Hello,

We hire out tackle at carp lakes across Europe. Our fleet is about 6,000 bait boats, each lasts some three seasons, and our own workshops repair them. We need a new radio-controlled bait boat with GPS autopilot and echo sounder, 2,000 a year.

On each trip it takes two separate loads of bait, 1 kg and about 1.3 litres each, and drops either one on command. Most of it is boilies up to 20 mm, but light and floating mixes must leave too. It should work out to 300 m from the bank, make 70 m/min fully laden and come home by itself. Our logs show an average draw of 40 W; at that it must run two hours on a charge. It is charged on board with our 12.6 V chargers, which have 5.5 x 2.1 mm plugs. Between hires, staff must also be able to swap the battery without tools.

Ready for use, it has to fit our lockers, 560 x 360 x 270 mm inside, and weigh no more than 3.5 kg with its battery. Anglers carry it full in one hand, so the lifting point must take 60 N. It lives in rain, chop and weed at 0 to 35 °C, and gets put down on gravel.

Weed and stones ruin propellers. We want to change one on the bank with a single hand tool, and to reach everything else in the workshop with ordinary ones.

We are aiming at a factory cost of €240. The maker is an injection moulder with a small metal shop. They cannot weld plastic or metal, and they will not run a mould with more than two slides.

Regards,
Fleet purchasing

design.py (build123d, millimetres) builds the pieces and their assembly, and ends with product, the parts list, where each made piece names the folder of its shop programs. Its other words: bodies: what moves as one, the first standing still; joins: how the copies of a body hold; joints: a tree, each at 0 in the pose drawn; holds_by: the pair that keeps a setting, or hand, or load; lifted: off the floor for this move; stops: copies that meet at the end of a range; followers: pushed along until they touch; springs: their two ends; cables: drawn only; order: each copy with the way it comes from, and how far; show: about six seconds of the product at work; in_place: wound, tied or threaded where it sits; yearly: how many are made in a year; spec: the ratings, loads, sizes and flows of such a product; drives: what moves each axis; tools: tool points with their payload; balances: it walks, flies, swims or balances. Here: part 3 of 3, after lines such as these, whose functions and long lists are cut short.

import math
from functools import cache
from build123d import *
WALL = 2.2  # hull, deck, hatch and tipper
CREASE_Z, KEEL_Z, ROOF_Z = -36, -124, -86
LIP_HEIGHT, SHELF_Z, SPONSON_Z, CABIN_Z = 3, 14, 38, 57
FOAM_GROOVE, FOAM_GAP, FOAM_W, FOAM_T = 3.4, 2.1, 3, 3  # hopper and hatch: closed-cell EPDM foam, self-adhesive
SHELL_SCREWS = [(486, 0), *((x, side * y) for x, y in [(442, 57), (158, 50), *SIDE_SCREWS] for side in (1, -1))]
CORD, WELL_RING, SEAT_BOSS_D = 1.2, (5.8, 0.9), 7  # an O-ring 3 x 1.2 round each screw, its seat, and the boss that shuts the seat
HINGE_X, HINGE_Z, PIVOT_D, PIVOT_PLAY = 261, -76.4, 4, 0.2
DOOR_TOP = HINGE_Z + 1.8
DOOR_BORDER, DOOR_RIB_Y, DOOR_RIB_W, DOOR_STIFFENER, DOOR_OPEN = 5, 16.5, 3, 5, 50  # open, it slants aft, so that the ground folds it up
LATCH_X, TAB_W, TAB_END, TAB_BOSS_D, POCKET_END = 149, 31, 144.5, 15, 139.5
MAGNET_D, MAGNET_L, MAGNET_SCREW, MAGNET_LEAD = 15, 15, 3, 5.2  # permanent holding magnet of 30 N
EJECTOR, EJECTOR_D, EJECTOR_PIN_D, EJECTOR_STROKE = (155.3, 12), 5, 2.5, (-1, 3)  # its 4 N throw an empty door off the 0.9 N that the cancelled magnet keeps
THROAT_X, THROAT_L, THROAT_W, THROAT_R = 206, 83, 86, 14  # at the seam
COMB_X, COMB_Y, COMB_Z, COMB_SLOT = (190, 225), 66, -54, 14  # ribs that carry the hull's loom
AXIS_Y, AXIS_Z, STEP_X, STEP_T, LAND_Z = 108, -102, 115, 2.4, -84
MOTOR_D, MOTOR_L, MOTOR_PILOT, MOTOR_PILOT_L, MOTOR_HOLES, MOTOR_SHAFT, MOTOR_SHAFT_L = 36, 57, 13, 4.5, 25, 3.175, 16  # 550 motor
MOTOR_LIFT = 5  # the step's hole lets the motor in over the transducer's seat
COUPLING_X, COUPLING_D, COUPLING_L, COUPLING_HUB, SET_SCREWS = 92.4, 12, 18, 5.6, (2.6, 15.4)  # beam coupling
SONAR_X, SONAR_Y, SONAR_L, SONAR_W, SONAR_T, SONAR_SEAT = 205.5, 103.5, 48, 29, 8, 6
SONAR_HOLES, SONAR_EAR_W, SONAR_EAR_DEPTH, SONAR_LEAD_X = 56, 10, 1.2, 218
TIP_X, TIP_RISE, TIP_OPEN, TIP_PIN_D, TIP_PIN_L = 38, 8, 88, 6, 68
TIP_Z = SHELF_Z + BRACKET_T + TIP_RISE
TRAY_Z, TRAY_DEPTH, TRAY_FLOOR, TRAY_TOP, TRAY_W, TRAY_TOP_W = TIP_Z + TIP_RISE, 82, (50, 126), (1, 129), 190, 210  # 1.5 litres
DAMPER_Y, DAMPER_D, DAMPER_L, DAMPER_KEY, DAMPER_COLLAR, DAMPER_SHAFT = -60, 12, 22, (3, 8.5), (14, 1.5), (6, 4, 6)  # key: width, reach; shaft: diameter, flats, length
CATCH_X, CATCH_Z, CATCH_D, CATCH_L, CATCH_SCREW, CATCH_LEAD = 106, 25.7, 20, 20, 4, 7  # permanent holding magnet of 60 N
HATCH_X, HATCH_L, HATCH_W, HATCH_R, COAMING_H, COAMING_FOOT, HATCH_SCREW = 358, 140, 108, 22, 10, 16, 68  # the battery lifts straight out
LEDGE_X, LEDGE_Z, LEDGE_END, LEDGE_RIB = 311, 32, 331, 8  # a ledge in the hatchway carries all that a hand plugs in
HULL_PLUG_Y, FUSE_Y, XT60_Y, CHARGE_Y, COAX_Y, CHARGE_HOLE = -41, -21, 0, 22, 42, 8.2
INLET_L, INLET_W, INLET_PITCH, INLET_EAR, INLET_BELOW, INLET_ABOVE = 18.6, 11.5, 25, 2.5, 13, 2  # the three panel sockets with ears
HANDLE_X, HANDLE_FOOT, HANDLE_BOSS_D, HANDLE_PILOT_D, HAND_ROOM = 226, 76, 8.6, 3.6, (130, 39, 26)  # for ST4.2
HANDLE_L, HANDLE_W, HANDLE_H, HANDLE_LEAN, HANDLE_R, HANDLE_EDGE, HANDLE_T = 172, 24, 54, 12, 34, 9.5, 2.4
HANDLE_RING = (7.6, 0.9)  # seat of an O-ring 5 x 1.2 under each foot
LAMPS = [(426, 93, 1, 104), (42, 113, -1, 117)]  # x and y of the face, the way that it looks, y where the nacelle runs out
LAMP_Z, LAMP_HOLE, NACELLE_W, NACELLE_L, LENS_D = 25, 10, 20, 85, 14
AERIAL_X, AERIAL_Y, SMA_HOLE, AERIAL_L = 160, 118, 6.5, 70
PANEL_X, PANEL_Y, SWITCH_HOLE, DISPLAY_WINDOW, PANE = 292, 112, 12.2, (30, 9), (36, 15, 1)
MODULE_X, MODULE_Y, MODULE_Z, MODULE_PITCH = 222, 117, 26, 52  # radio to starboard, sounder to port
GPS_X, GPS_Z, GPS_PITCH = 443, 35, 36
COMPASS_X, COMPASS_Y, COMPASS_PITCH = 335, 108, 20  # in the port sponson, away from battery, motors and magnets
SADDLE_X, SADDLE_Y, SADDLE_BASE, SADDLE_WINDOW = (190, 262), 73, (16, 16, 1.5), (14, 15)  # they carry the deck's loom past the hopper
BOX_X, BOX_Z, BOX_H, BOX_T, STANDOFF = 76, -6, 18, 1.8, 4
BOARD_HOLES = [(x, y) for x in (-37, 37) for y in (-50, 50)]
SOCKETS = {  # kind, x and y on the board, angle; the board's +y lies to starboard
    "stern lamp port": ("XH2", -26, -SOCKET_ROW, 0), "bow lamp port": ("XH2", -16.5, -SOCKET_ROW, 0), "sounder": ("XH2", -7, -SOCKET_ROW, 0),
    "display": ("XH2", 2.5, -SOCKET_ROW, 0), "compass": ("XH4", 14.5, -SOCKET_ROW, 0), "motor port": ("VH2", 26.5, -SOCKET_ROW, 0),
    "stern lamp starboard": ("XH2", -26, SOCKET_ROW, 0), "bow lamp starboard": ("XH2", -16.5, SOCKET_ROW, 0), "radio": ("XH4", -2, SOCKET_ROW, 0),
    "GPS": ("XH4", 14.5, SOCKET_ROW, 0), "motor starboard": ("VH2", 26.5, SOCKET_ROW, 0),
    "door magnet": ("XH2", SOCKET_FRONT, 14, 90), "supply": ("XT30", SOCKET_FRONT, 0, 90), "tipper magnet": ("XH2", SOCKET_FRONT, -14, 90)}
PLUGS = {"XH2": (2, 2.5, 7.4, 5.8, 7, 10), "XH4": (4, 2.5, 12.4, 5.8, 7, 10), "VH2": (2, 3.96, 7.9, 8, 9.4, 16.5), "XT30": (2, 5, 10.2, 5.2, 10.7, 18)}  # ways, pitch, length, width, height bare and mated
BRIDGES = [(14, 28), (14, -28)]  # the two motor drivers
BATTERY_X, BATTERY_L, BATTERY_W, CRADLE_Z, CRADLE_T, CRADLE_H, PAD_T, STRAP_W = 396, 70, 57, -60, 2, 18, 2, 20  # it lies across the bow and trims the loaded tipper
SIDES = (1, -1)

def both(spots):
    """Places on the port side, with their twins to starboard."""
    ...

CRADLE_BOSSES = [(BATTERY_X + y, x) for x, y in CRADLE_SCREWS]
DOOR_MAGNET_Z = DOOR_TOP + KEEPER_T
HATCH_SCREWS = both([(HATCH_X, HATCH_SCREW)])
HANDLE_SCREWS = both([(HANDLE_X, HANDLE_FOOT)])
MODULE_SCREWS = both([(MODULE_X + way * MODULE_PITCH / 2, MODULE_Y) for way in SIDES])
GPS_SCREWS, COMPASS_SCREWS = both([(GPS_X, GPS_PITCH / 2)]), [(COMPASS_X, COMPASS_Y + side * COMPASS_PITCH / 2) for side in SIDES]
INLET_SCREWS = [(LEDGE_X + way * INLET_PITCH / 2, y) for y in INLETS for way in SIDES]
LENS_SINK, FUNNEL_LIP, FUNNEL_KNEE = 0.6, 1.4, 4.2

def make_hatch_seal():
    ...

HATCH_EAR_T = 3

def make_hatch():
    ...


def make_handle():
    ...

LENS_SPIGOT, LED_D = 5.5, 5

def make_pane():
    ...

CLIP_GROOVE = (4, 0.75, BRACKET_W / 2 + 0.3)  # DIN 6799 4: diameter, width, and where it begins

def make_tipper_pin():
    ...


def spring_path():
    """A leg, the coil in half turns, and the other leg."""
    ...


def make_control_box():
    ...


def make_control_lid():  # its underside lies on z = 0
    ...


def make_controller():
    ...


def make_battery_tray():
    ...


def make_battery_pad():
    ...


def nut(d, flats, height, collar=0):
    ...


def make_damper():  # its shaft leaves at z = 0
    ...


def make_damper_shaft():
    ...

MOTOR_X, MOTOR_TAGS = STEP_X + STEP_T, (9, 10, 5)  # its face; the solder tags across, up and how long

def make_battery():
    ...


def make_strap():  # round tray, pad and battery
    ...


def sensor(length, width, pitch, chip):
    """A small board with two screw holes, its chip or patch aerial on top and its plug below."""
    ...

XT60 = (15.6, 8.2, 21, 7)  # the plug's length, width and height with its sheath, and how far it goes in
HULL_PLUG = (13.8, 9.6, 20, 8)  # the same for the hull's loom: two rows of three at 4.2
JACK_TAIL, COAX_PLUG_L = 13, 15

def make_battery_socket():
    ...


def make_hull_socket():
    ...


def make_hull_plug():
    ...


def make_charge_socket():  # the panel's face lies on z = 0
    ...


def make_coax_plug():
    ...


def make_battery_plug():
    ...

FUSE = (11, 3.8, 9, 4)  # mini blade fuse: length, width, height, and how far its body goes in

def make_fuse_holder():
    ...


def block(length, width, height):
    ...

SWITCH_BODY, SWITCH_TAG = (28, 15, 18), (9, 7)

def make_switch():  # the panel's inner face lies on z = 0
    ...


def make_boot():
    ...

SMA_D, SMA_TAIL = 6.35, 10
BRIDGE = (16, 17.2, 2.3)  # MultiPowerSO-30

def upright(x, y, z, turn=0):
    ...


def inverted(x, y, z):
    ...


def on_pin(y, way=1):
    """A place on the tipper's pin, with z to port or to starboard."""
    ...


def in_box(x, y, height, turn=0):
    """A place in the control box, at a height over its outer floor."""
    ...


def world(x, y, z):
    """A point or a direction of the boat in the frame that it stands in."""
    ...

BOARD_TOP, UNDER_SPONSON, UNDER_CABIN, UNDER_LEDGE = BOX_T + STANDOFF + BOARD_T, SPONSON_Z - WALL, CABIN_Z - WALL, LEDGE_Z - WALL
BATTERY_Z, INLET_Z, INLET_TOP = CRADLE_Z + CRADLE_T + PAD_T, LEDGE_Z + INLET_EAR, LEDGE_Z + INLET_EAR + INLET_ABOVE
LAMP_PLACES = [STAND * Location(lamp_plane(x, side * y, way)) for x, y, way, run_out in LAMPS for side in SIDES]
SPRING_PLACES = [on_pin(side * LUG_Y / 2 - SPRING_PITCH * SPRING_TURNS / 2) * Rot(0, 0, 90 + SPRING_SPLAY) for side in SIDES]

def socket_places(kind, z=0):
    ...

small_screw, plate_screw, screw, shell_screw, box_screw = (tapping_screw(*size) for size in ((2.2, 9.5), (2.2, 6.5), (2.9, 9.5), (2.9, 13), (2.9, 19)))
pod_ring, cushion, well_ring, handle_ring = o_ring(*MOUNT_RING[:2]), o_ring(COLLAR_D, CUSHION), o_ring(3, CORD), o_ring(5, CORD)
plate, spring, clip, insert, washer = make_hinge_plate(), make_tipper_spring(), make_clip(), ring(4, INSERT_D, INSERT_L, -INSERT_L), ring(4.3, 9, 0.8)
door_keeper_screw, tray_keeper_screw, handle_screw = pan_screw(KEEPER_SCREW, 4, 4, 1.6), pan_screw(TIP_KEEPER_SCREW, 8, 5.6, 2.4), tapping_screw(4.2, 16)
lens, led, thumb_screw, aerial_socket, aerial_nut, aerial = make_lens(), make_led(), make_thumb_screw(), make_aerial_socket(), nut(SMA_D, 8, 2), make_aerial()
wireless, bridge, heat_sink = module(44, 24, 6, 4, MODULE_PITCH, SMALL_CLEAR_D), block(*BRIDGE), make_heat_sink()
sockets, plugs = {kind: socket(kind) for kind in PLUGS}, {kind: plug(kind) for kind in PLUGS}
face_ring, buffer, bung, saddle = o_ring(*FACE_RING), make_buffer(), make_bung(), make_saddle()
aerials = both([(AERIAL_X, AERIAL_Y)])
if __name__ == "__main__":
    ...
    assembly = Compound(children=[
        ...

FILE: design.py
        on_pin(DAMPER_Y) * make_damper(),  # Damper-1
        on_pin(DAMPER_Y) * make_damper_shaft(),  # Damper shaft-1
        on_pin(0) * make_tipper_pin(),  # Tipper pin-1
        *[on_pin(side * CLIP_GROOVE[2], side) * clip for side in SIDES],  # Pin clip
        *[place * spring for place in SPRING_PLACES],  # Tipper spring

        in_box(0, 0, 0) * make_control_box(),  # Control box-1
        in_box(0, 0, BOX_T + STANDOFF) * make_controller(),  # Controller-1
        *[in_box(x, y, BOARD_TOP) * bridge for x, y in BRIDGES],  # Motor driver
        *[in_box(x, y, BOARD_TOP + BRIDGE[2]) * heat_sink for x, y in BRIDGES],  # Heat sink
        *[place * sockets["XH2"] for place in socket_places("XH2")],  # Two-way socket
        *[place * plugs["XH2"] for place in socket_places("XH2", 2)],  # Two-way plug
        *[place * sockets["XH4"] for place in socket_places("XH4")],  # Four-way socket
        *[place * plugs["XH4"] for place in socket_places("XH4", 2)],  # Four-way plug
        *[place * sockets["VH2"] for place in socket_places("VH2")],  # Motor socket
        *[place * plugs["VH2"] for place in socket_places("VH2", 2)],  # Motor plug
        *[place * sockets["XT30"] for place in socket_places("XT30")],  # Supply socket
        *[place * plugs["XT30"] for place in socket_places("XT30", 2)],  # Supply plug
        in_box(0, 0, BOX_H) * make_control_lid(),  # Control lid-1
        *[in_box(x, y, BOARD_TOP + 2) * box_screw for x, y in BOARD_HOLES],  # Box screw
        *[inverted(x, y, UNDER_CABIN) * saddle for x, y in both([(x, SADDLE_Y) for x in SADDLE_X])],  # Wire saddle

        upright(BATTERY_X, 0, CRADLE_Z, 90) * make_battery_tray(),  # Battery tray-1
        *[upright(x, y, CRADLE_Z + CRADLE_T) * screw for x, y in CRADLE_BOSSES],  # Tray screw
        upright(BATTERY_X, 0, CRADLE_Z + CRADLE_T, 90) * make_battery_pad(),  # Battery pad-1
        upright(BATTERY_X, 0, BATTERY_Z, 90) * make_battery(),  # Battery-1
        upright(BATTERY_X, 0, CRADLE_Z, 90) * make_strap(),  # Battery strap-1
        upright(LEDGE_X, XT60_Y, INLET_Z) * make_battery_socket(),  # Battery socket-1
        upright(LEDGE_X, XT60_Y, INLET_TOP - XT60[3]) * make_battery_plug(),  # Battery plug-1
        upright(LEDGE_X, FUSE_Y, INLET_Z) * make_fuse_holder(),  # Fuse holder-1
        upright(LEDGE_X, FUSE_Y, INLET_TOP - FUSE[3]) * block(*FUSE[:3]),  # Fuse-1
        upright(LEDGE_X, HULL_PLUG_Y, INLET_Z) * make_hull_socket(),  # Hull socket-1
        upright(LEDGE_X, HULL_PLUG_Y, INLET_TOP - HULL_PLUG[3]) * make_hull_plug(),  # Hull plug-1
        *[upright(x, y, INLET_Z) * screw for x, y in INLET_SCREWS],  # Inlet screw
        upright(LEDGE_X, CHARGE_Y, LEDGE_Z) * make_charge_socket(),  # Charge socket-1
        inverted(LEDGE_X, CHARGE_Y, UNDER_LEDGE) * nut(8, 13, 4),  # Charge nut-1
        upright(LEDGE_X, COAX_Y, UNDER_LEDGE) * aerial_socket,  # Transducer socket-1
        upright(LEDGE_X, COAX_Y, LEDGE_Z) * aerial_nut,  # Transducer nut-1
        upright(LEDGE_X, COAX_Y, LEDGE_Z + 2.2) * make_coax_plug(),  # Transducer plug-1

        upright(HATCH_X, 0, CABIN_Z) * make_hatch(),  # Hatch-1
        upright(HATCH_X, 0, CABIN_Z + COAMING_H + FOAM_GAP - FOAM_T) * make_hatch_seal(),  # Hatch seal-1
        *[upright(x, y, CABIN_Z + HATCH_EAR_T) * thumb_screw for x, y in HATCH_SCREWS],  # Thumb screw
        *[upright(x, y, CABIN_Z) * insert for x, y in HATCH_SCREWS],  # Insert
        upright(HANDLE_X, 0, CABIN_Z, 90) * make_handle(),  # Handle-1
        *[upright(x, y, CABIN_Z + CORD / 2 - HANDLE_RING[1]) * handle_ring for x, y in HANDLE_SCREWS],  # Handle ring
        *[inverted(x, y, CABIN_Z - WALL) * washer for x, y in HANDLE_SCREWS],  # Handle washer
        *[inverted(x, y, CABIN_Z - WALL - 0.8) * handle_screw for x, y in HANDLE_SCREWS],  # Handle screw
        *[place * lens for place in LAMP_PLACES],  # Lens
        *[place * Pos(0, 0, -LENS_SPIGOT - 1) * led for place in LAMP_PLACES[:2]],  # Bow lamp
        *[place * Pos(0, 0, -LENS_SPIGOT - 1) * led for place in LAMP_PLACES[2:]],  # Stern lamp
        upright(PANEL_X, PANEL_Y, SPONSON_Z - PANE[2]) * make_pane(),  # Display pane-1
        inverted(PANEL_X, PANEL_Y, UNDER_SPONSON) * block(36, 15, 8),  # Charge display-1
        upright(PANEL_X, -PANEL_Y, UNDER_SPONSON) * make_switch(),  # Main switch-1
        upright(PANEL_X, -PANEL_Y, SPONSON_Z) * make_boot(),  # Switch boot-1
        *[upright(x, y, UNDER_SPONSON) * aerial_socket for x, y in aerials],  # Aerial socket
        *[upright(x, y, SPONSON_Z) * aerial_nut for x, y in aerials],  # Aerial nut
        *[upright(x, y, SPONSON_Z + 2.2) * aerial for x, y in aerials],  # Aerial
        upright(MODULE_X, MODULE_Y, MODULE_Z) * wireless,  # Sounder unit-1
        upright(MODULE_X, -MODULE_Y, MODULE_Z) * wireless,  # Radio unit-1
        upright(GPS_X, 0, GPS_Z) * sensor(28, GPS_PITCH + 6, GPS_PITCH, (25, 25, 4)),  # GPS receiver-1
        upright(COMPASS_X, COMPASS_Y, MODULE_Z) * sensor(16, COMPASS_PITCH + 6, COMPASS_PITCH, (4, 4, 1)),  # Compass-1
        *[inverted(x, y, z - 1.6) * small_screw for spots, z in ((MODULE_SCREWS + COMPASS_SCREWS, MODULE_Z), (GPS_SCREWS, GPS_Z)) for x, y in spots],  # Module screw
    ])


# ---------------------------------------------------------------- loom

def lead(d, colour, *corners):
    """A cable through corners in boat coordinates, each rounded to a radius of five diameters, but at least 9 mm, where there is room."""
    corners = [Vector(*c) for c in corners]
    ways = [(b - a).normalized() for a, b in zip(corners, corners[1:])]
    through = [(corners[0], ways[0])]
    for before, corner, after, come, go in zip(corners, corners[1:], corners[2:], ways, ways[1:]):
        cut = min(max(5 * d, 9) * math.tan(math.radians(come.get_angle(go)) / 2) + 1, 0.48 * (corner - before).length * (1 + (before == corners[0])), 0.48 * (after - corner).length * (1 + (after == corners[-1])))
        through += [(corner - come * cut, come), (corner + go * cut, go)]
    through.append((corners[-1], ways[-1]))
    return {"d": d, "finish": f"{colour} plastic", "through": [["frame", world(*p), world(*way)] for p, way in through]}


def twin(d, start, end, *corners):
    """A red and a black lead side by side through corners; start and end spread them to their terminals."""
    spreads = [start] * 2 + [(0, 0.6 * d, 0.3 * d)] * (len(corners) - 4) + [end] * 2
    return [lead(d, colour, *(Vector(*c) + Vector(*spread) * pin for c, spread in zip(corners, spreads))) for colour, pin in (("red", -1), ("black", 1))]


def plug_end(name, height, pin=0):
    """The last two corners of a lead: below a plug of the controller, and on it."""
    kind, x, y, turn = SOCKETS[name]
    along = pin * PLUGS[kind][1] / 2
    x, y = (BOX_X + x, along - y) if turn else (BOX_X + x + along, -y)
    return [(x, y, height), (x, y, BOX_Z - BOARD_TOP - PLUGS[kind][5])]


def pair(name, spread, height, *corners, d=1.2):
    """Two leads from their terminals to a plug of the controller."""
    return twin(d, spread, Vector(*plug_end(name, 0, 1)[0]) - Vector(*plug_end(name, 0)[0]), *corners, *plug_end(name, height))


def through_saddles(side, out, row, height):
    """A lane through the deck's saddles, going aft, and down to a height behind the hopper."""
    y, z, x = side * (SADDLE_Y + 3.4 * out), UNDER_CABIN - 14.3 + 3.5 * row, SADDLE_X[0] - 30 - 5 * row
    return [(SADDLE_X[1] + 22, y, z), (x, y, z), (x, y, height)]


def to_hull_plug(way):
    """The last corners of a pair of the hull's loom: up through the hatchway and over into one of the plug's three pairs of ways."""
    x, riser, top = LEDGE_X + 4.2 * way, LEDGE_END + 10 - 4.2 * way, HULL_PLUG_TOP + 11 - 3.5 * way
    return [(riser, HULL_PLUG_Y, -45 - 5 * way), (riser, HULL_PLUG_Y, top), (x, HULL_PLUG_Y, top), (x, HULL_PLUG_Y, HULL_PLUG_TOP)]


def from_ledge(along, y, height):
    """The first two corners of a lead: on a terminal under the ledge, and below it."""
    return [(LEDGE_X + along, y, INLET_Z - INLET_BELOW), (LEDGE_X + along, y, height)]


def motor_leads(side, name, way, out, row, height):
    """One motor's pair in the hull, and its continuation under the deck."""
    tag_x, tag_z, y = MOTOR_X + MOTOR_L + MOTOR_TAGS[2], AXIS_Z + MOTOR_TAGS[1], side * (COMB_Y + 3)
    return [*twin(2.6, (0, MOTOR_TAGS[0], 0), WAYS, (tag_x, side * AXIS_Y, tag_z), (tag_x + 16, side * AXIS_Y, tag_z), (tag_x + 22, y, COMB_Z - 8), (300, y, COMB_Z - 8), *to_hull_plug(way)),
            *pair(f"motor {name}", WAYS, height, *from_ledge(4.2 * way, HULL_PLUG_Y, -10 - 5 * way), *through_saddles(-1, out, row, height), d=2.6)]


def side_loom(side, name):
    """What both sides of the deck have: lamps and aerial."""
    (bow_x, bow_y, *_), (stern_x, stern_y, *_) = LAMPS
    legs = LENS_SINK + LENS_SPIGOT + 5
    return [
        *pair(f"bow lamp {name}", (0, 1.25, 0), -56, (bow_x - legs, side * bow_y, LAMP_Z), (bow_x - 32, side * bow_y, LAMP_Z), (330, side * 82, 30), *through_saddles(side, 1, 2, -56), (100, side * 80, -56)),
        *pair(f"stern lamp {name}", (0, 1.25, 0), -42, (stern_x + legs, side * stern_y, LAMP_Z), (stern_x + 34, side * stern_y, LAMP_Z), (76, side * 105, -42)),
        lead(1.8, "black", (MODULE_X - 14, side * MODULE_Y, MODULE_Z - 6), (MODULE_X - 14, side * MODULE_Y, 2), (AERIAL_X, side * AERIAL_Y, 2), (AERIAL_X, side * AERIAL_Y, UNDER_SPONSON - SMA_TAIL))]


BATTERY_TOP, SWITCH_END, JACK_END = BATTERY_Z + BATTERY_W, UNDER_SPONSON - SWITCH_BODY[2] - SWITCH_TAG[1], LEDGE_Z - JACK_TAIL
XT60_TOP, HULL_PLUG_TOP, COAX_TOP = INLET_TOP - XT60[3] + XT60[2], INLET_TOP - HULL_PLUG[3] + HULL_PLUG[2], LEDGE_Z + 2.2 + COAX_PLUG_L
POLE, WAYS = 3.6, (0, 2.1, 0)  # half the pitch of an XT60 and of the hull's plug

# The deck is wired whole on the bench. Nothing ties it to the hull but two plugs on the ledge, which go in through the hatchway once it is screwed down.
# Rails
#   11.1 V, 15 A: battery, XT60 plug, blade fuse, main switch, XT30 on the controller; 1.5 mm2, both cores to starboard, away from the compass.
#   The main switch cuts both drives. The charge socket lies between fuse and switch, on 1.5 mm2, so the battery is charged in place with the boat off.
#   11.1 V behind resettable fuses on the controller: 0.75 A for each magnet, 0.5 A for sounder unit and charge display.
#   5 V, 0.5 A, from an LM78M05: GPS receiver, radio. 3.3 V, 0.2 A, from an AMS1117: microcontroller, compass.
# Loads
#   Motors, 2.5 A each, held to 7 A by their current sense and cut after two seconds there: one VNH5019 bridge each, 1.25 mm2 pairs on VH plugs, through the hull's plug. No brakes, no encoders.
#   Door magnet, 0.33 A, through the hull's plug, and tipper magnet, 0.55 A, for a second: an AO3400A and a freewheel diode each, pairs on XH plugs.
#   Their 9 V coils are pulsed to that voltage from the measured battery, so they cancel alike from 9.6 to 12.6 V.
#   Bow and stern lamps, 15 mA each: an AO3400A for each end of the boat, a resistor for each lamp, pairs on XH plugs.
#   Sounder unit, 0.15 A, and charge display: pairs on XH plugs. The transducer's coax goes through its plug to the sounder unit.
#   GPS receiver and radio: a serial port each; compass with gyro: I2C; four cores each on XH plugs. Each aerial has a coax.
cables = [
    # in the hull
    *twin(2.6, (0, -POLE, 0), (-POLE, 0, 2), (BATTERY_X - 16, XT60_Y - 18, BATTERY_TOP), (BATTERY_X - 16, XT60_Y - 18, 30), (345, XT60_Y, XT60_TOP + 11), (LEDGE_X, XT60_Y, XT60_TOP + 11), (LEDGE_X, XT60_Y, XT60_TOP)),
    *motor_leads(1, "port", -1, -1, 1, -52), *motor_leads(-1, "starboard", 0, 1, 0, -64),
    *twin(1, (0, 0.6, 0), WAYS, (LATCH_X - MAGNET_LEAD, 0, DOOR_MAGNET_Z + MAGNET_L), (LATCH_X - MAGNET_LEAD, 0, -34), (136, -58, -36), (170, -58, -62), (182, 3 - COMB_Y, COMB_Z - 8), (300, 3 - COMB_Y, COMB_Z - 8), *to_hull_plug(1)),
    lead(2.8, "black", (SONAR_LEAD_X, SONAR_Y, KEEL_Z + SONAR_SEAT), (SONAR_LEAD_X, SONAR_Y, -82), (320, 92, -70), (LEDGE_END + 10, COAX_Y, -40), (LEDGE_END + 10, COAX_Y, COAX_TOP + 12), (LEDGE_X, COAX_Y, COAX_TOP + 12), (LEDGE_X, COAX_Y, COAX_TOP)),
    # under the deck
    lead(2.6, "red", *from_ledge(POLE, XT60_Y, 8), *from_ledge(POLE, FUSE_Y, 8)[::-1]),
    lead(2.6, "red", *from_ledge(-POLE, FUSE_Y - 1.4, -16), (PANEL_X + SWITCH_TAG[0], -PANEL_Y, -16), (PANEL_X + SWITCH_TAG[0], -PANEL_Y, SWITCH_END)),
    lead(2.6, "red", *from_ledge(-POLE, FUSE_Y + 1.4, -2), (LEDGE_X + 1.6, CHARGE_Y, -2), (LEDGE_X + 1.6, CHARGE_Y, JACK_END)),
    lead(2.6, "black", *from_ledge(-POLE, XT60_Y + 1.4, 6), (LEDGE_X - 1.6, CHARGE_Y, 6), (LEDGE_X - 1.6, CHARGE_Y, JACK_END)),
    lead(2.6, "red", (PANEL_X - SWITCH_TAG[0], -PANEL_Y, SWITCH_END), (PANEL_X - SWITCH_TAG[0], -PANEL_Y, -4), (PANEL_X - 4, -80, -4), *through_saddles(-1, -0.55, 0, -58), *plug_end("supply", -58, -1)),
    lead(2.6, "black", *from_ledge(-POLE, XT60_Y - 1.4, 9), (288, -10, 9), (286, -62, 9), *through_saddles(-1, -1.45, 0, -58), *plug_end("supply", -58, 1)),
    *side_loom(1, "port"), *side_loom(-1, "starboard"),
    *pair("door magnet", WAYS, -44, *from_ledge(4.2, HULL_PLUG_Y, 1), (312, -66, 1), *through_saddles(-1, -1, 2, -44), d=1),
    *pair("tipper magnet", (0.6, 0, 0), -40, (CATCH_X - CATCH_LEAD, 0, CATCH_Z - CATCH_L), (CATCH_X - CATCH_LEAD, 0, -2.5), (CATCH_X - CATCH_LEAD, 16, -2.5), (130, 16, -2.5), (130, 16, -40), d=1),
    *pair("display", (2, 0, 0), -50, (PANEL_X, PANEL_Y, UNDER_SPONSON - 8), (PANEL_X, PANEL_Y, 8), (PANEL_X + 6, 78, 8), *through_saddles(1, 1, 0, -64), (125, 62, -62)),
    *pair("sounder", (2, 0, 0), -46, (MODULE_X - 4, MODULE_Y, MODULE_Z - 6), (MODULE_X - 4, MODULE_Y, -20), (110, 105, -46)),
    lead(1.8, "black", (LEDGE_X, COAX_Y, UNDER_LEDGE - SMA_TAIL), (LEDGE_X, COAX_Y, -2), (MODULE_X + 10, MODULE_Y, -2), (MODULE_X + 10, MODULE_Y, MODULE_Z - 6)),
    lead(3, "grey", (MODULE_X + 6, -MODULE_Y, MODULE_Z - 6), (MODULE_X + 6, -MODULE_Y, -20), (110, -105, -46), *plug_end("radio", -46)),
    lead(3, "grey", (GPS_X, 0, GPS_Z - 5.6), (GPS_X, 0, 5), (GPS_X - 8, -36, 8), (405, -64, 18), (335, -72, 30), *through_saddles(-1, 1, 1, -50), *plug_end("GPS", -50)),
    lead(3, "grey", (COMPASS_X, COMPASS_Y, MODULE_Z - 5.6), (COMPASS_X, COMPASS_Y, 4), (COMPASS_X - 10, 70, 4), *through_saddles(1, -1, 1, -44), *plug_end("compass", -44)),
]


# ---------------------------------------------------------------- product

def copies(name, *numbers):
    return [f"{name}-{n}" for n in numbers]


def every(name, count):
    return copies(name, *range(1, count + 1))


def made(folder, material="ABS", finish="black plastic", **more):
    return {"folder": folder, "material": material, "finish": finish, **more}


def bought(name, finish, material, grams, **more):
    return {"bought": name, "finish": finish, "material": material, "grams": grams, **more}


def stainless(name):
    return {"bought": name, "finish": "stainless steel", "material": "stainless steel 304"}


def thread(male, d, pitch, start, end):
    return {"male": male, "d": d, "pitch": pitch, "from": list(start), "to": list(end)}


FORE, AFT, ABOVE, UNDER, STARBOARD = world(1, 0, 0), world(-1, 0, 0), world(0, 0, 1), world(0, 0, -1), world(0, -1, 0)
MOTOR_NAME = "brushed DC motor 550, 12 V, 7000 rpm, 30 W, ball bearings, D shaft"
EJECTOR_NAME = "stainless spring plunger 5x15, stroke 4, 3 to 4.5 N"
DAMPER_NAME = "rotary vane damper 12x22, one-way, 110 degrees, 0.65 N m at 20 rpm, 1.5 N m at most"  # the tray rises in about a second, empty or full
PROPELLERS = {1: "Left propeller-1", 2: "Right propeller-1"}
CONNECTORS = {"Two-way": 8, "Four-way": 3, "Motor": 2, "Supply": 1}
SOCKET_COPIES, PLUG_COPIES = ([copy for name, count in CONNECTORS.items() for copy in every(f"{name} {part}", count)] for part in ("socket", "plug"))
DOOR_MIDDLE, TRAY_MIDDLE = world(THROAT_X, 0, DOOR_TOP), world(sum(TRAY_FLOOR) / 2, 0, TRAY_Z + WALL)


def put(names, way=None, travel=30):
    return {"put": names if isinstance(names, list) else [names], **({"from": way, "travel": travel} if way else {})}


def group(name, *steps):
    return {"group": name, "steps": list(steps)}


def drive_steps(n):
    """The order in which one drive goes together."""
    return [
        group(f"motor {n}", put([f"Motor-{n}", f"Rotor-{n}"]), put(f"Coupling-{n}", AFT, 15), put(f"Set screw-{n + 2}", UNDER, 10)),
        {"put": [f"@motor {n}"], "path": [world(0, 0, MOTOR_LIFT), world(MOTOR_X - COUPLING_X + 2, 0, 0), world(0, 0, 130)]},
        group(f"mount {n}", put(f"Motor mount-{n}"), put(f"Mount ring-{n}", FORE, 10), put(f"Pod ring-{n}", AFT, 10)), put(f"@mount {n}", AFT, 130),
        put(copies("Motor screw", n, n + 2), AFT, 130),
        put(f"Shaft-{n}", AFT, 110), put(f"Set screw-{n}", UNDER), put(f"Thrust washer-{n}", AFT, 100),
        group(f"pod {n}", put(f"Stern tube-{n}"), put(f"Bush-{n}", AFT, 15), put(f"Bush-{n + 2}", FORE, 10), put(f"Lip seal-{n}", AFT, 10), put(f"Pod-{n}", AFT, 70), put(f"Pod cushion-{n}", AFT)),
        put(f"@pod {n}", AFT, 120),
        put(f"Drive cover-{n}", UNDER, 50), put(copies("Cover screw", *range(4 * n - 3, 4 * n + 1)), UNDER, 50),
        put(f"Drive pin-{n}", UNDER),
        {"put": [f"Guard-{n}"], "path": [world(0, 0, -3), world(-70, 0, 0)]}, put(copies("Guard screw", 2 * n - 1, 2 * n), UNDER, 70),
        put(PROPELLERS[n], AFT, 40), put(f"Propeller nut-{n}", AFT)]


def spring_ends(place):
    path = spring_path()
    return [list((place * Pos(path @ end)).position) for end in (0, 1)]


product = {
    "name": "GPS autopilot bait boat",
    "yearly": 2000,
    "pieces": {
        "Hull": made("hull"),
        "Deck": made("deck"),
        "Door": made("door"),
        "Drive cover": made("drive_cover"),
        "Pod": made("pod"),
        "Guard": made("guard"),
        "Tipper": made("tipper"),
        "Hatch": made("hatch"),
        "Control box": made("control_box", finish="grey plastic"),
        "Control lid": made("control_lid", finish="grey plastic"),
        "Battery tray": made("battery_tray"),
        "Handle": made("handle", "PA6-GF30"),
        "Left propeller": made("left_propeller", "PA6-GF30"),
        "Right propeller": made("right_propeller", "PA6-GF30"),
        "Lens": made("lens", "PC", "clear"),
        "Display pane": made("display_pane", "acrylic", "clear"),
        "Rim seal": made("rim_seal", "silicone", "grey rubber"),
        "Hopper seal": made("hopper_seal", "foam", "dark grey foam"),
        "Hatch seal": made("hatch_seal", "foam", "dark grey foam"),
        "Battery pad": made("battery_pad", "foam", "dark grey foam"),
        "Hinge plate": made("hinge_plate", "stainless steel 304", "stainless steel"),
        "Door keeper": made("door_keeper", "stainless steel 430", "stainless steel"),
        "Tipper keeper": made("tipper_keeper", "stainless steel 430", "stainless steel"),
        "Tipper bracket": made("tipper_bracket", "stainless steel 304", "stainless steel"),
        "Damper bracket": made("damper_bracket", "stainless steel 304", "stainless steel"),
        "Tipper pin": made("tipper_pin", "stainless steel 303", "stainless steel"),
        "Tipper spring": made("tipper_spring", "stainless spring steel 301", "stainless steel"),
        "Shaft": made("shaft", "stainless steel 303", "stainless steel"),
        "Motor mount": made("motor_mount", "aluminium 6061-T6", "black anodised aluminium"),
        "Stern tube": made("stern_tube", "brass C360", "brass"),
        "Controller": made("controller", "FR4", "green plastic"),

        "Motor": bought(MOTOR_NAME, "zinc steel", "steel", 150, threads=[thread(False, 3, 0.5, (side * MOTOR_HOLES / 2, 0, 0), (side * MOTOR_HOLES / 2, 0, 6)) for side in SIDES]),
        "Rotor": bought(MOTOR_NAME, "copper", "steel", 70),
        "Coupling": bought("flexible beam coupling 12x18, bores 3 and 3.175, 0.4 N m, 0.25 mm offset, 5 degrees", "aluminium", "aluminium 7075-T6", 4,
                           threads=[thread(False, 3, 0.5, (0, -COUPLING_D / 2, z), (0, -1, z)) for z in SET_SCREWS]),
        "Bush": bought("sintered bronze bush ISO 2795 3x6x6", "bronze", "sintered bronze", 1),
        "Lip seal": bought("rotary shaft lip seal 3x8x4 NBR", "black rubber", "rubber NBR", 0.3),
        "Thrust washer": bought("PTFE thrust washer 3.1x8x1", "white plastic", "PTFE", 0.1),
        "Door magnet": bought("permanent holding magnet 15x15, 30 N, coil releases at 9 V 3 W, potted", "nickel", "steel", 17, threads=[thread(False, MAGNET_SCREW, 0.5, (0, 0, MAGNET_L), (0, 0, MAGNET_L / 2 + 2))]),
        "Tipper magnet": bought("permanent holding magnet 20x20, 60 N, coil releases at 9 V 5 W, potted", "nickel", "steel", 38, threads=[thread(False, CATCH_SCREW, 0.7, (0, 0, CATCH_L), (0, 0, CATCH_L / 2 + 2))]),
        "Ejector": bought(EJECTOR_NAME, "stainless steel", "stainless steel 303", 1),
        "Ejector pin": bought(EJECTOR_NAME, "stainless steel", "stainless steel 303", 0.5),
        "Damper": bought(DAMPER_NAME, "black plastic", "PBT-GF30", 4),
        "Damper shaft": bought(DAMPER_NAME, "zinc", "zinc", 4),
        "Buffer": {"bought": "FOOT 8x2.5", "finish": "black rubber", "material": "rubber EPDM"},
        "Bung": bought("rubber blanking plug 8 with a knob", "black rubber", "rubber EPDM", 0.5),
        "Vent": bought("screw-in breather M12x1.5 with PTFE membrane and seal, IP67", "black plastic", "PA6", 2, threads=[thread(True, 12, 1.5, (0, 0, 0), (0, 0, -9))]),
        "Vent nut": bought("nylon gland locknut M12x1.5", "black plastic", "PA6", 0.6, threads=[thread(False, 12, 1.5, (0, 0, 0), (0, 0, 5))]),
        "Wire saddle": bought("self-adhesive locking wire saddle 14x15", "white plastic", "PA6", 1),
        "Transducer": bought("echo sounder transducer 200 kHz, oval 48x29", "black plastic", "ABS", 22),
        "Sounder unit": bought("echo sounder Wi-Fi transmitter 12 V 2 W", "dark grey plastic", "ABS", 22),
        "Radio unit": bought("2.4 GHz radio transceiver 5 V 0.5 W", "dark grey plastic", "ABS", 16),
        "GPS receiver": bought("GPS receiver module with patch aerial 5 V 0.2 W", "blue plastic", "FR4", 13),
        "Compass": bought("compass and gyro module 3.3 V", "blue plastic", "FR4", 3),
        "Charge display": bought("battery charge display module 3S 12 V", "black plastic", "ABS", 6),
        "Battery": bought("lithium-ion battery 3S3P 11.1 V 10.2 Ah with protection board, thermistor and lifting loop", "blue plastic", "PVC", 500),
        "Battery strap": bought("hook-and-loop strap 20 mm", "black fabric", "fabric", 5),
        "Battery socket": bought("XT60 panel socket 30 A", "yellow plastic", "PA6", 7),
        "Battery plug": bought("XT60 plug 30 A with sheath", "yellow plastic", "PA6", 4),
        "Hull socket": bought("keyed panel socket, 6 ways at 4.2 mm, 9 A", "white plastic", "PA6", 4),
        "Hull plug": bought("keyed plug, 6 ways at 4.2 mm, 9 A", "white plastic", "PA6", 3),
        "Charge socket": {"bought": "JACK 5.5x2.1", "finish": "nickel"},
        "Charge nut": {"bought": "ISO4035 M8x1", "finish": "nickel"},
        "Fuse holder": bought("mini blade fuse holder 20 A", "black plastic", "PA6", 7),
        "Fuse": bought("mini blade fuse 15 A", "blue plastic", "PA6", 1),
        "Main switch": bought("toggle switch 12 V 20 A, M12 bushing", "black plastic", "bakelite", 22, threads=[thread(True, 12, 0.75, (0, 0, 0), (0, 0, 10))]),
        "Switch boot": bought("sealing boot with nut M12x0.75 for a toggle switch", "black rubber", "silicone", 4, threads=[thread(False, 12, 0.75, (0, 0, 0), (0, 0, 8))]),
        **{f"{name} socket": bought("SMA bulkhead socket, sealed", "gold", "brass", 4, threads=[thread(True, SMA_D, 0.706, (0, 0, 0), (0, 0, 10))]) for name in ("Aerial", "Transducer")},
        **{f"{name} nut": bought("SMA bulkhead nut 1/4-36", "gold", "brass", 0.5, threads=[thread(False, SMA_D, 0.706, (0, 0, 0), (0, 0, 2))]) for name in ("Aerial", "Transducer")},
        "Transducer plug": bought("SMA crimp plug", "gold", "brass", 3, threads=[thread(False, SMA_D, 0.706, (0, 0, 0), (0, 0, 6))]),
        "Aerial": bought("2.4 GHz rubber aerial with SMA plug", "black plastic", "TPU", 8, threads=[thread(False, SMA_D, 0.706, (0, 0, 0), (0, 0, 6))]),
        "Bow lamp": {"bought": "LED 5", "finish": "white plastic"},
        "Stern lamp": {"bought": "LED 5", "finish": "blue plastic"},
        "Motor driver": bought("H-bridge VNH5019A-E 30 A", "black plastic", "epoxy", 2),
        "Heat sink": bought("self-adhesive heat sink 14x14x6", "aluminium", "aluminium 6063-T6", 2),
        "Two-way socket": bought("JST XH socket, 2 ways, 3 A", "white plastic", "PA6", 0.3),
        "Two-way plug": bought("JST XH plug, 2 ways, 3 A", "white plastic", "PA6", 0.2),
        "Four-way socket": bought("JST XH socket, 4 ways, 3 A", "white plastic", "PA6", 0.5),
        "Four-way plug": bought("JST XH plug, 4 ways, 3 A", "white plastic", "PA6", 0.4),
        "Motor socket": bought("JST VH socket, 2 ways, 10 A", "white plastic", "PA6", 0.8),
        "Motor plug": bought("JST VH plug, 2 ways, 10 A", "white plastic", "PA6", 0.8),
        "Supply socket": bought("XT30 board socket 15 A", "yellow plastic", "PA6", 1),
        "Supply plug": bought("XT30 plug 15 A", "yellow plastic", "PA6", 1),

        **{name: {"bought": f"ORING {size}", "material": "rubber NBR"} for name, size in (
            ("Well ring", "3x1.2"), ("Stern ring", "3x1.2"), ("Handle ring", "5x1.2"), ("Mount ring", "31x1.5"), ("Pod ring", "30x1.5"), ("Pod cushion", "33x2"))},
        "Insert": {"bought": "INSERT M4x6"},
        "Thumb screw": bought("knurled thumb screw DIN 464 M4x8", "stainless steel", "stainless steel 303", 8, threads=[thread(True, 4, 0.7, (0, 0, 0), (0, 0, -8))]),
        **{name: stainless("TAPPING 2.9x13") for name in ("Shell screw", "Stern screw")},
        "Box screw": stainless("TAPPING 2.9x19"),
        **{name: stainless("TAPPING 2.9x9.5") for name in ("Guard screw", "Bracket screw", "Tray screw", "Inlet screw")},
        **{name: stainless("TAPPING 2.2x9.5") for name in ("Cover screw", "Module screw")},
        "Plate screw": stainless("TAPPING 2.2x6.5"),
        "Motor screw": stainless("ISO4762 M3x25"),
        "Set screw": stainless("ISO4026 M3x4"),
        "Door magnet screw": stainless("ISO7045 M3x6"),
        "Tipper magnet screw": stainless("ISO7045 M4x8"),
        "Door keeper screw": {**stainless("ISO7045 M2x4"), "finish": "blackened steel"},
        "Tipper keeper screw": stainless("ISO7045 M3x8"),
        "Handle screw": stainless("TAPPING 4.2x16"),
        "Handle washer": stainless("ISO7089 M4"),
        "Propeller nut": stainless("ISO10511 M2.5"),
        "Drive pin": bought("coiled spring pin ISO 8750 1.2x6", "stainless steel", "stainless spring steel 301", 0.05),
        "Pin clip": stainless("DIN6799 4"),
    },
    "bodies": {
        "frame": ["Hull-1"],
        **{name: [f"Rotor-{n}", f"Coupling-{n}", *copies("Set screw", n, n + 2), f"Shaft-{n}", f"Thrust washer-{n}", f"Drive pin-{n}", PROPELLERS[n], f"Propeller nut-{n}"] for n, name in ((1, "port rotor"), (2, "starboard rotor"))},
        "door": ["Door-1", "Door keeper-1", *every("Door keeper screw", 2)],
        "ejector": ["Ejector pin-1"],
        "tipper": ["Tipper-1", "Tipper keeper-1", *every("Tipper keeper screw", 2), "Damper-1"],
    },
    "joins": [  # motor, set, keeper and magnet screws are also thread-locked
        *(join for n in (1, 2) for join in (
            [f"Stern tube-{n}", f"Pod-{n}", "glue"], [f"Bush-{n}", f"Stern tube-{n}", "press"], [f"Bush-{n + 2}", f"Stern tube-{n}", "press"],
            [f"Lip seal-{n}", f"Stern tube-{n}", "press"], [f"Drive pin-{n}", f"Shaft-{n}", "press"],
            [f"Insert-{n}", "Deck-1", "press"],  # heat-set: its knurl is melted in
            [f"Pin clip-{n}", "Tipper pin-1", "snap"],
            [f"Bow lamp-{n}", f"Lens-{n}", "glue"], [f"Stern lamp-{n}", f"Lens-{n + 2}", "glue"],
            [f"Motor driver-{n}", "Controller-1", "solder"], [f"Heat sink-{n}", f"Motor driver-{n}", "glue"])),
        *([lens, "Deck-1", "glue"] for lens in every("Lens", 4)),
        *([name, "Controller-1", "solder"] for name in SOCKET_COPIES),
        *([*names, "press"] for names in zip(PLUG_COPIES, SOCKET_COPIES)),  # pushed in by hand, held by their contacts and latches
        ["Door magnet-1", "Hull-1", "glue"], ["Tipper magnet-1", "Deck-1", "glue"], ["Transducer-1", "Hull-1", "glue"],  # potted, with the holes for their leads and screws
        ["Ejector-1", "Hull-1", "glue"], *([bung, "Deck-1", "press"] for bung in every("Bung", 3)),
        ["Hopper seal-1", "Deck-1", "glue"], ["Hatch seal-1", "Hatch-1", "glue"],  # these, the buffers and the saddles are self-adhesive
        *([buffer, "Tipper bracket-1", "glue"] for buffer in every("Buffer", 2)), *([saddle, "Deck-1", "glue"] for saddle in every("Wire saddle", 4)),
        ["Display pane-1", "Deck-1", "glue"], ["Charge display-1", "Deck-1", "glue"], ["Battery pad-1", "Battery tray-1", "glue"],
        ["Battery strap-1", "Battery-1", "tie"], ["Battery strap-1", "Battery tray-1", "tie"],  # pulled tight and closed on its hooks
        ["Battery plug-1", "Battery socket-1", "press"], ["Hull plug-1", "Hull socket-1", "press"], ["Fuse-1", "Fuse holder-1", "press"],  # held by spring contacts and pulled by hand
    ],
    "joints": [
        {"name": "port propeller", "type": "hinge", "on": "frame", "moves": "port rotor", "at": world(STEP_X, AXIS_Y, AXIS_Z), "axis": FORE},
        {"name": "starboard propeller", "type": "hinge", "on": "frame", "moves": "starboard rotor", "at": world(STEP_X, -AXIS_Y, AXIS_Z), "axis": FORE},
        {"name": "hopper door", "type": "hinge", "on": "frame", "moves": "door", "at": world(HINGE_X, 0, HINGE_Z), "axis": STARBOARD, "range": [0, DOOR_OPEN], "holds_by": "load"},  # its magnet holds it shut; let go, it hangs open
        {"name": "ejector", "type": "slide", "on": "frame", "moves": "ejector", "at": world(*EJECTOR, DOOR_MAGNET_Z), "axis": UNDER, "range": list(EJECTOR_STROKE)},
        {"name": "tipper", "type": "hinge", "on": "frame", "moves": "tipper", "at": world(TIP_X, 0, TIP_Z), "axis": STARBOARD, "range": [0, TIP_OPEN], "holds_by": ["Tipper keeper-1", "Tipper magnet-1"], "lifted": True},
    ],
    "stops": [
        {"joint": "hopper door", "at": 0, "between": ["Door keeper-1", "Door magnet-1"]},
        {"joint": "hopper door", "at": DOOR_OPEN, "between": ["Door-1", "Hull-1"]},
        {"joint": "tipper", "at": 0, "between": ["Tipper keeper-1", "Tipper magnet-1"]},
        {"joint": "tipper", "at": TIP_OPEN, "between": ["Tipper-1", "Buffer-1"]},
        *({"joint": "ejector", "at": end, "between": ["Ejector pin-1", "Ejector-1"]} for end in EJECTOR_STROKE),
    ],
    "followers": [{"joint": "ejector", "between": ["Ejector pin-1", "Door-1"], "toward": 1}],
    "springs": [{"copy": f"Tipper spring-{n}", "from": ["frame", start], "to": ["tipper", end]} for n, (start, end) in enumerate(map(spring_ends, SPRING_PLACES), 1)],
    "drives": [{"joint": f"{name} propeller", "by": [f"Motor-{n}", f"Rotor-{n}"], "rated": 0.03, "peak": 0.1, "speed": 5500 * 6} for n, name in ((1, "port"), (2, "starboard"))],
    "tools": [{"on": "Door-1", "at": DOOR_MIDDLE, "payload_kg": 1}, {"on": "Tipper-1", "at": TRAY_MIDDLE, "payload_kg": 1}],
    "balances": True,  # it floats: level when empty, 7 degrees by the stern with both carriers full
    "cables": cables,
    "order": [
        put("Hull-1"),
        *drive_steps(1), *drive_steps(2),
        put("Transducer-1", UNDER), put("Door magnet-1", UNDER, 70), put("Door magnet screw-1", ABOVE, 70), put(["Ejector-1", "Ejector pin-1"], UNDER, 70),
        group("door", put("Door-1"), put("Door keeper-1", ABOVE, 10), put(every("Door keeper screw", 2), UNDER, 10)), put("@door", UNDER, 60),
        put(every("Hinge plate", 2), UNDER, 60), put(every("Plate screw", 4), UNDER, 60),
        put("Battery tray-1", ABOVE, 70), put(every("Tray screw", 4), ABOVE, 80), put("Battery pad-1", ABOVE, 70),
        put(["Rim seal-1", *every("Well ring", len(SHELL_SCREWS))], ABOVE, 15), put(every("Stern ring", 2), ABOVE, 70),
        group("deck",
              put("Deck-1"), put(every("Insert", 2) + every("Handle ring", 2), ABOVE, 15),
              put("Handle-1", ABOVE, 20),
              put(every("Handle washer", 2), UNDER, 70), put(every("Handle screw", 2), UNDER, 80),
              *(step for n in (1, 2) for end, lens, way, back in (("Bow", n, FORE, AFT), ("Stern", n + 2, AFT, FORE))
                for step in (group(f"lamp {lens}", put(f"Lens-{lens}"), put(f"{end} lamp-{n}", back, 12)), put(f"@lamp {lens}", way, 50))),
              put("Display pane-1", ABOVE, 10), put(["Charge display-1", "Main switch-1", *every("Aerial socket", 2)], UNDER, 70),
              put(["Switch boot-1", *every("Aerial nut", 2)], ABOVE, 35),
              put(["Sounder unit-1", "Radio unit-1", "GPS receiver-1", "Compass-1"], UNDER, 55), put(every("Module screw", 8), UNDER, 60),
              put("Tipper magnet-1", ABOVE, 25), put("Tipper magnet screw-1", UNDER, 20), put("Vent-1", ABOVE, 20), put("Vent nut-1", UNDER, 45),
              put(["Battery socket-1", "Fuse holder-1", "Hull socket-1", "Charge socket-1"], ABOVE, 50), put(every("Inlet screw", 6), ABOVE, 50), put("Fuse-1", ABOVE, 40),
              put(["Charge nut-1", "Transducer socket-1"], UNDER, 45), put("Transducer nut-1", ABOVE, 40),
              put("Control box-1", UNDER, 60),
              group("board", put("Controller-1"), put(every("Motor driver", 2) + SOCKET_COPIES, UNDER, 15), put(every("Heat sink", 2), UNDER, 15)), put("@board", UNDER, 60),
              put("Control lid-1", UNDER, 50), put(every("Box screw", 4), UNDER, 60),
              put(every("Wire saddle", 4), UNDER, 60), put(PLUG_COPIES, UNDER, 50), put("Hopper seal-1", UNDER, 10)),
        put("@deck", ABOVE, 90), put(every("Shell screw", len(SHELL_SCREWS)), UNDER, 140), put(every("Stern screw", 2), ABOVE, 80),
        put(["Hull plug-1", "Transducer plug-1"], ABOVE, 40), put(every("Bung", 3), ABOVE, 15),
        put(["Tipper bracket-1", "Damper bracket-1"], ABOVE, 20), put(every("Bracket screw", 6) + every("Buffer", 2), ABOVE, 20), put(every("Tipper spring", 2), ABOVE, 25),
        group("tipper", put("Tipper-1"), put("Tipper keeper-1", UNDER, 10), put(every("Tipper keeper screw", 2), ABOVE, 95), put(["Damper-1", "Damper shaft-1"], STARBOARD, 70)),
        put("@tipper", ABOVE, 60),
        {"put": ["Tipper pin-1"], "path": [world(0, TIP_PIN_L, 0), world(-60, 0, 0)]}, put(every("Pin clip", 2), AFT, 40),
        put("Battery-1", ABOVE, 130),
        {"put": ["Battery strap-1"], "in_place": "wound"},  # it lies under the tray from the start and is closed now
        put("Battery plug-1", ABOVE, 40),
        group("hatch", put("Hatch-1"), put("Hatch seal-1", UNDER, 10)), put("@hatch", ABOVE, 20), put(every("Thumb screw", 2), ABOVE, 20),
        put(every("Aerial", 2), ABOVE, 15),
    ],
    "show": [
        {"light": True, "seconds": 0.4},
        {"move": {"port propeller": -1440, "starboard propeller": 1440}, "seconds": 1.8, "steady": True},
        {"move": {"hopper door": DOOR_OPEN}, "seconds": 0.8},
        {"move": {"tipper": TIP_OPEN}, "seconds": 0.9},
        {"move": {"port propeller": -720, "starboard propeller": 2160}, "seconds": 1, "steady": True},
        {"move": {"hopper door": 0, "tipper": 0}, "seconds": 1.1},
    ],
    "spec": {"size": [320, 240, 500], "grams": 3300, "volts": 11.1, "watts": 40, "run_hours": 2,
             "loads": [{"on": "Door-1", "newtons": 10, "way": UNDER, "at": DOOR_MIDDLE}, {"on": "Tipper-1", "newtons": 10, "way": UNDER, "at": TRAY_MIDDLE},  # bait, afloat
                       {"on": "Handle-1", "newtons": 60, "way": ABOVE, "at": world(HANDLE_X, 0, CABIN_Z + HANDLE_H)}]},
}
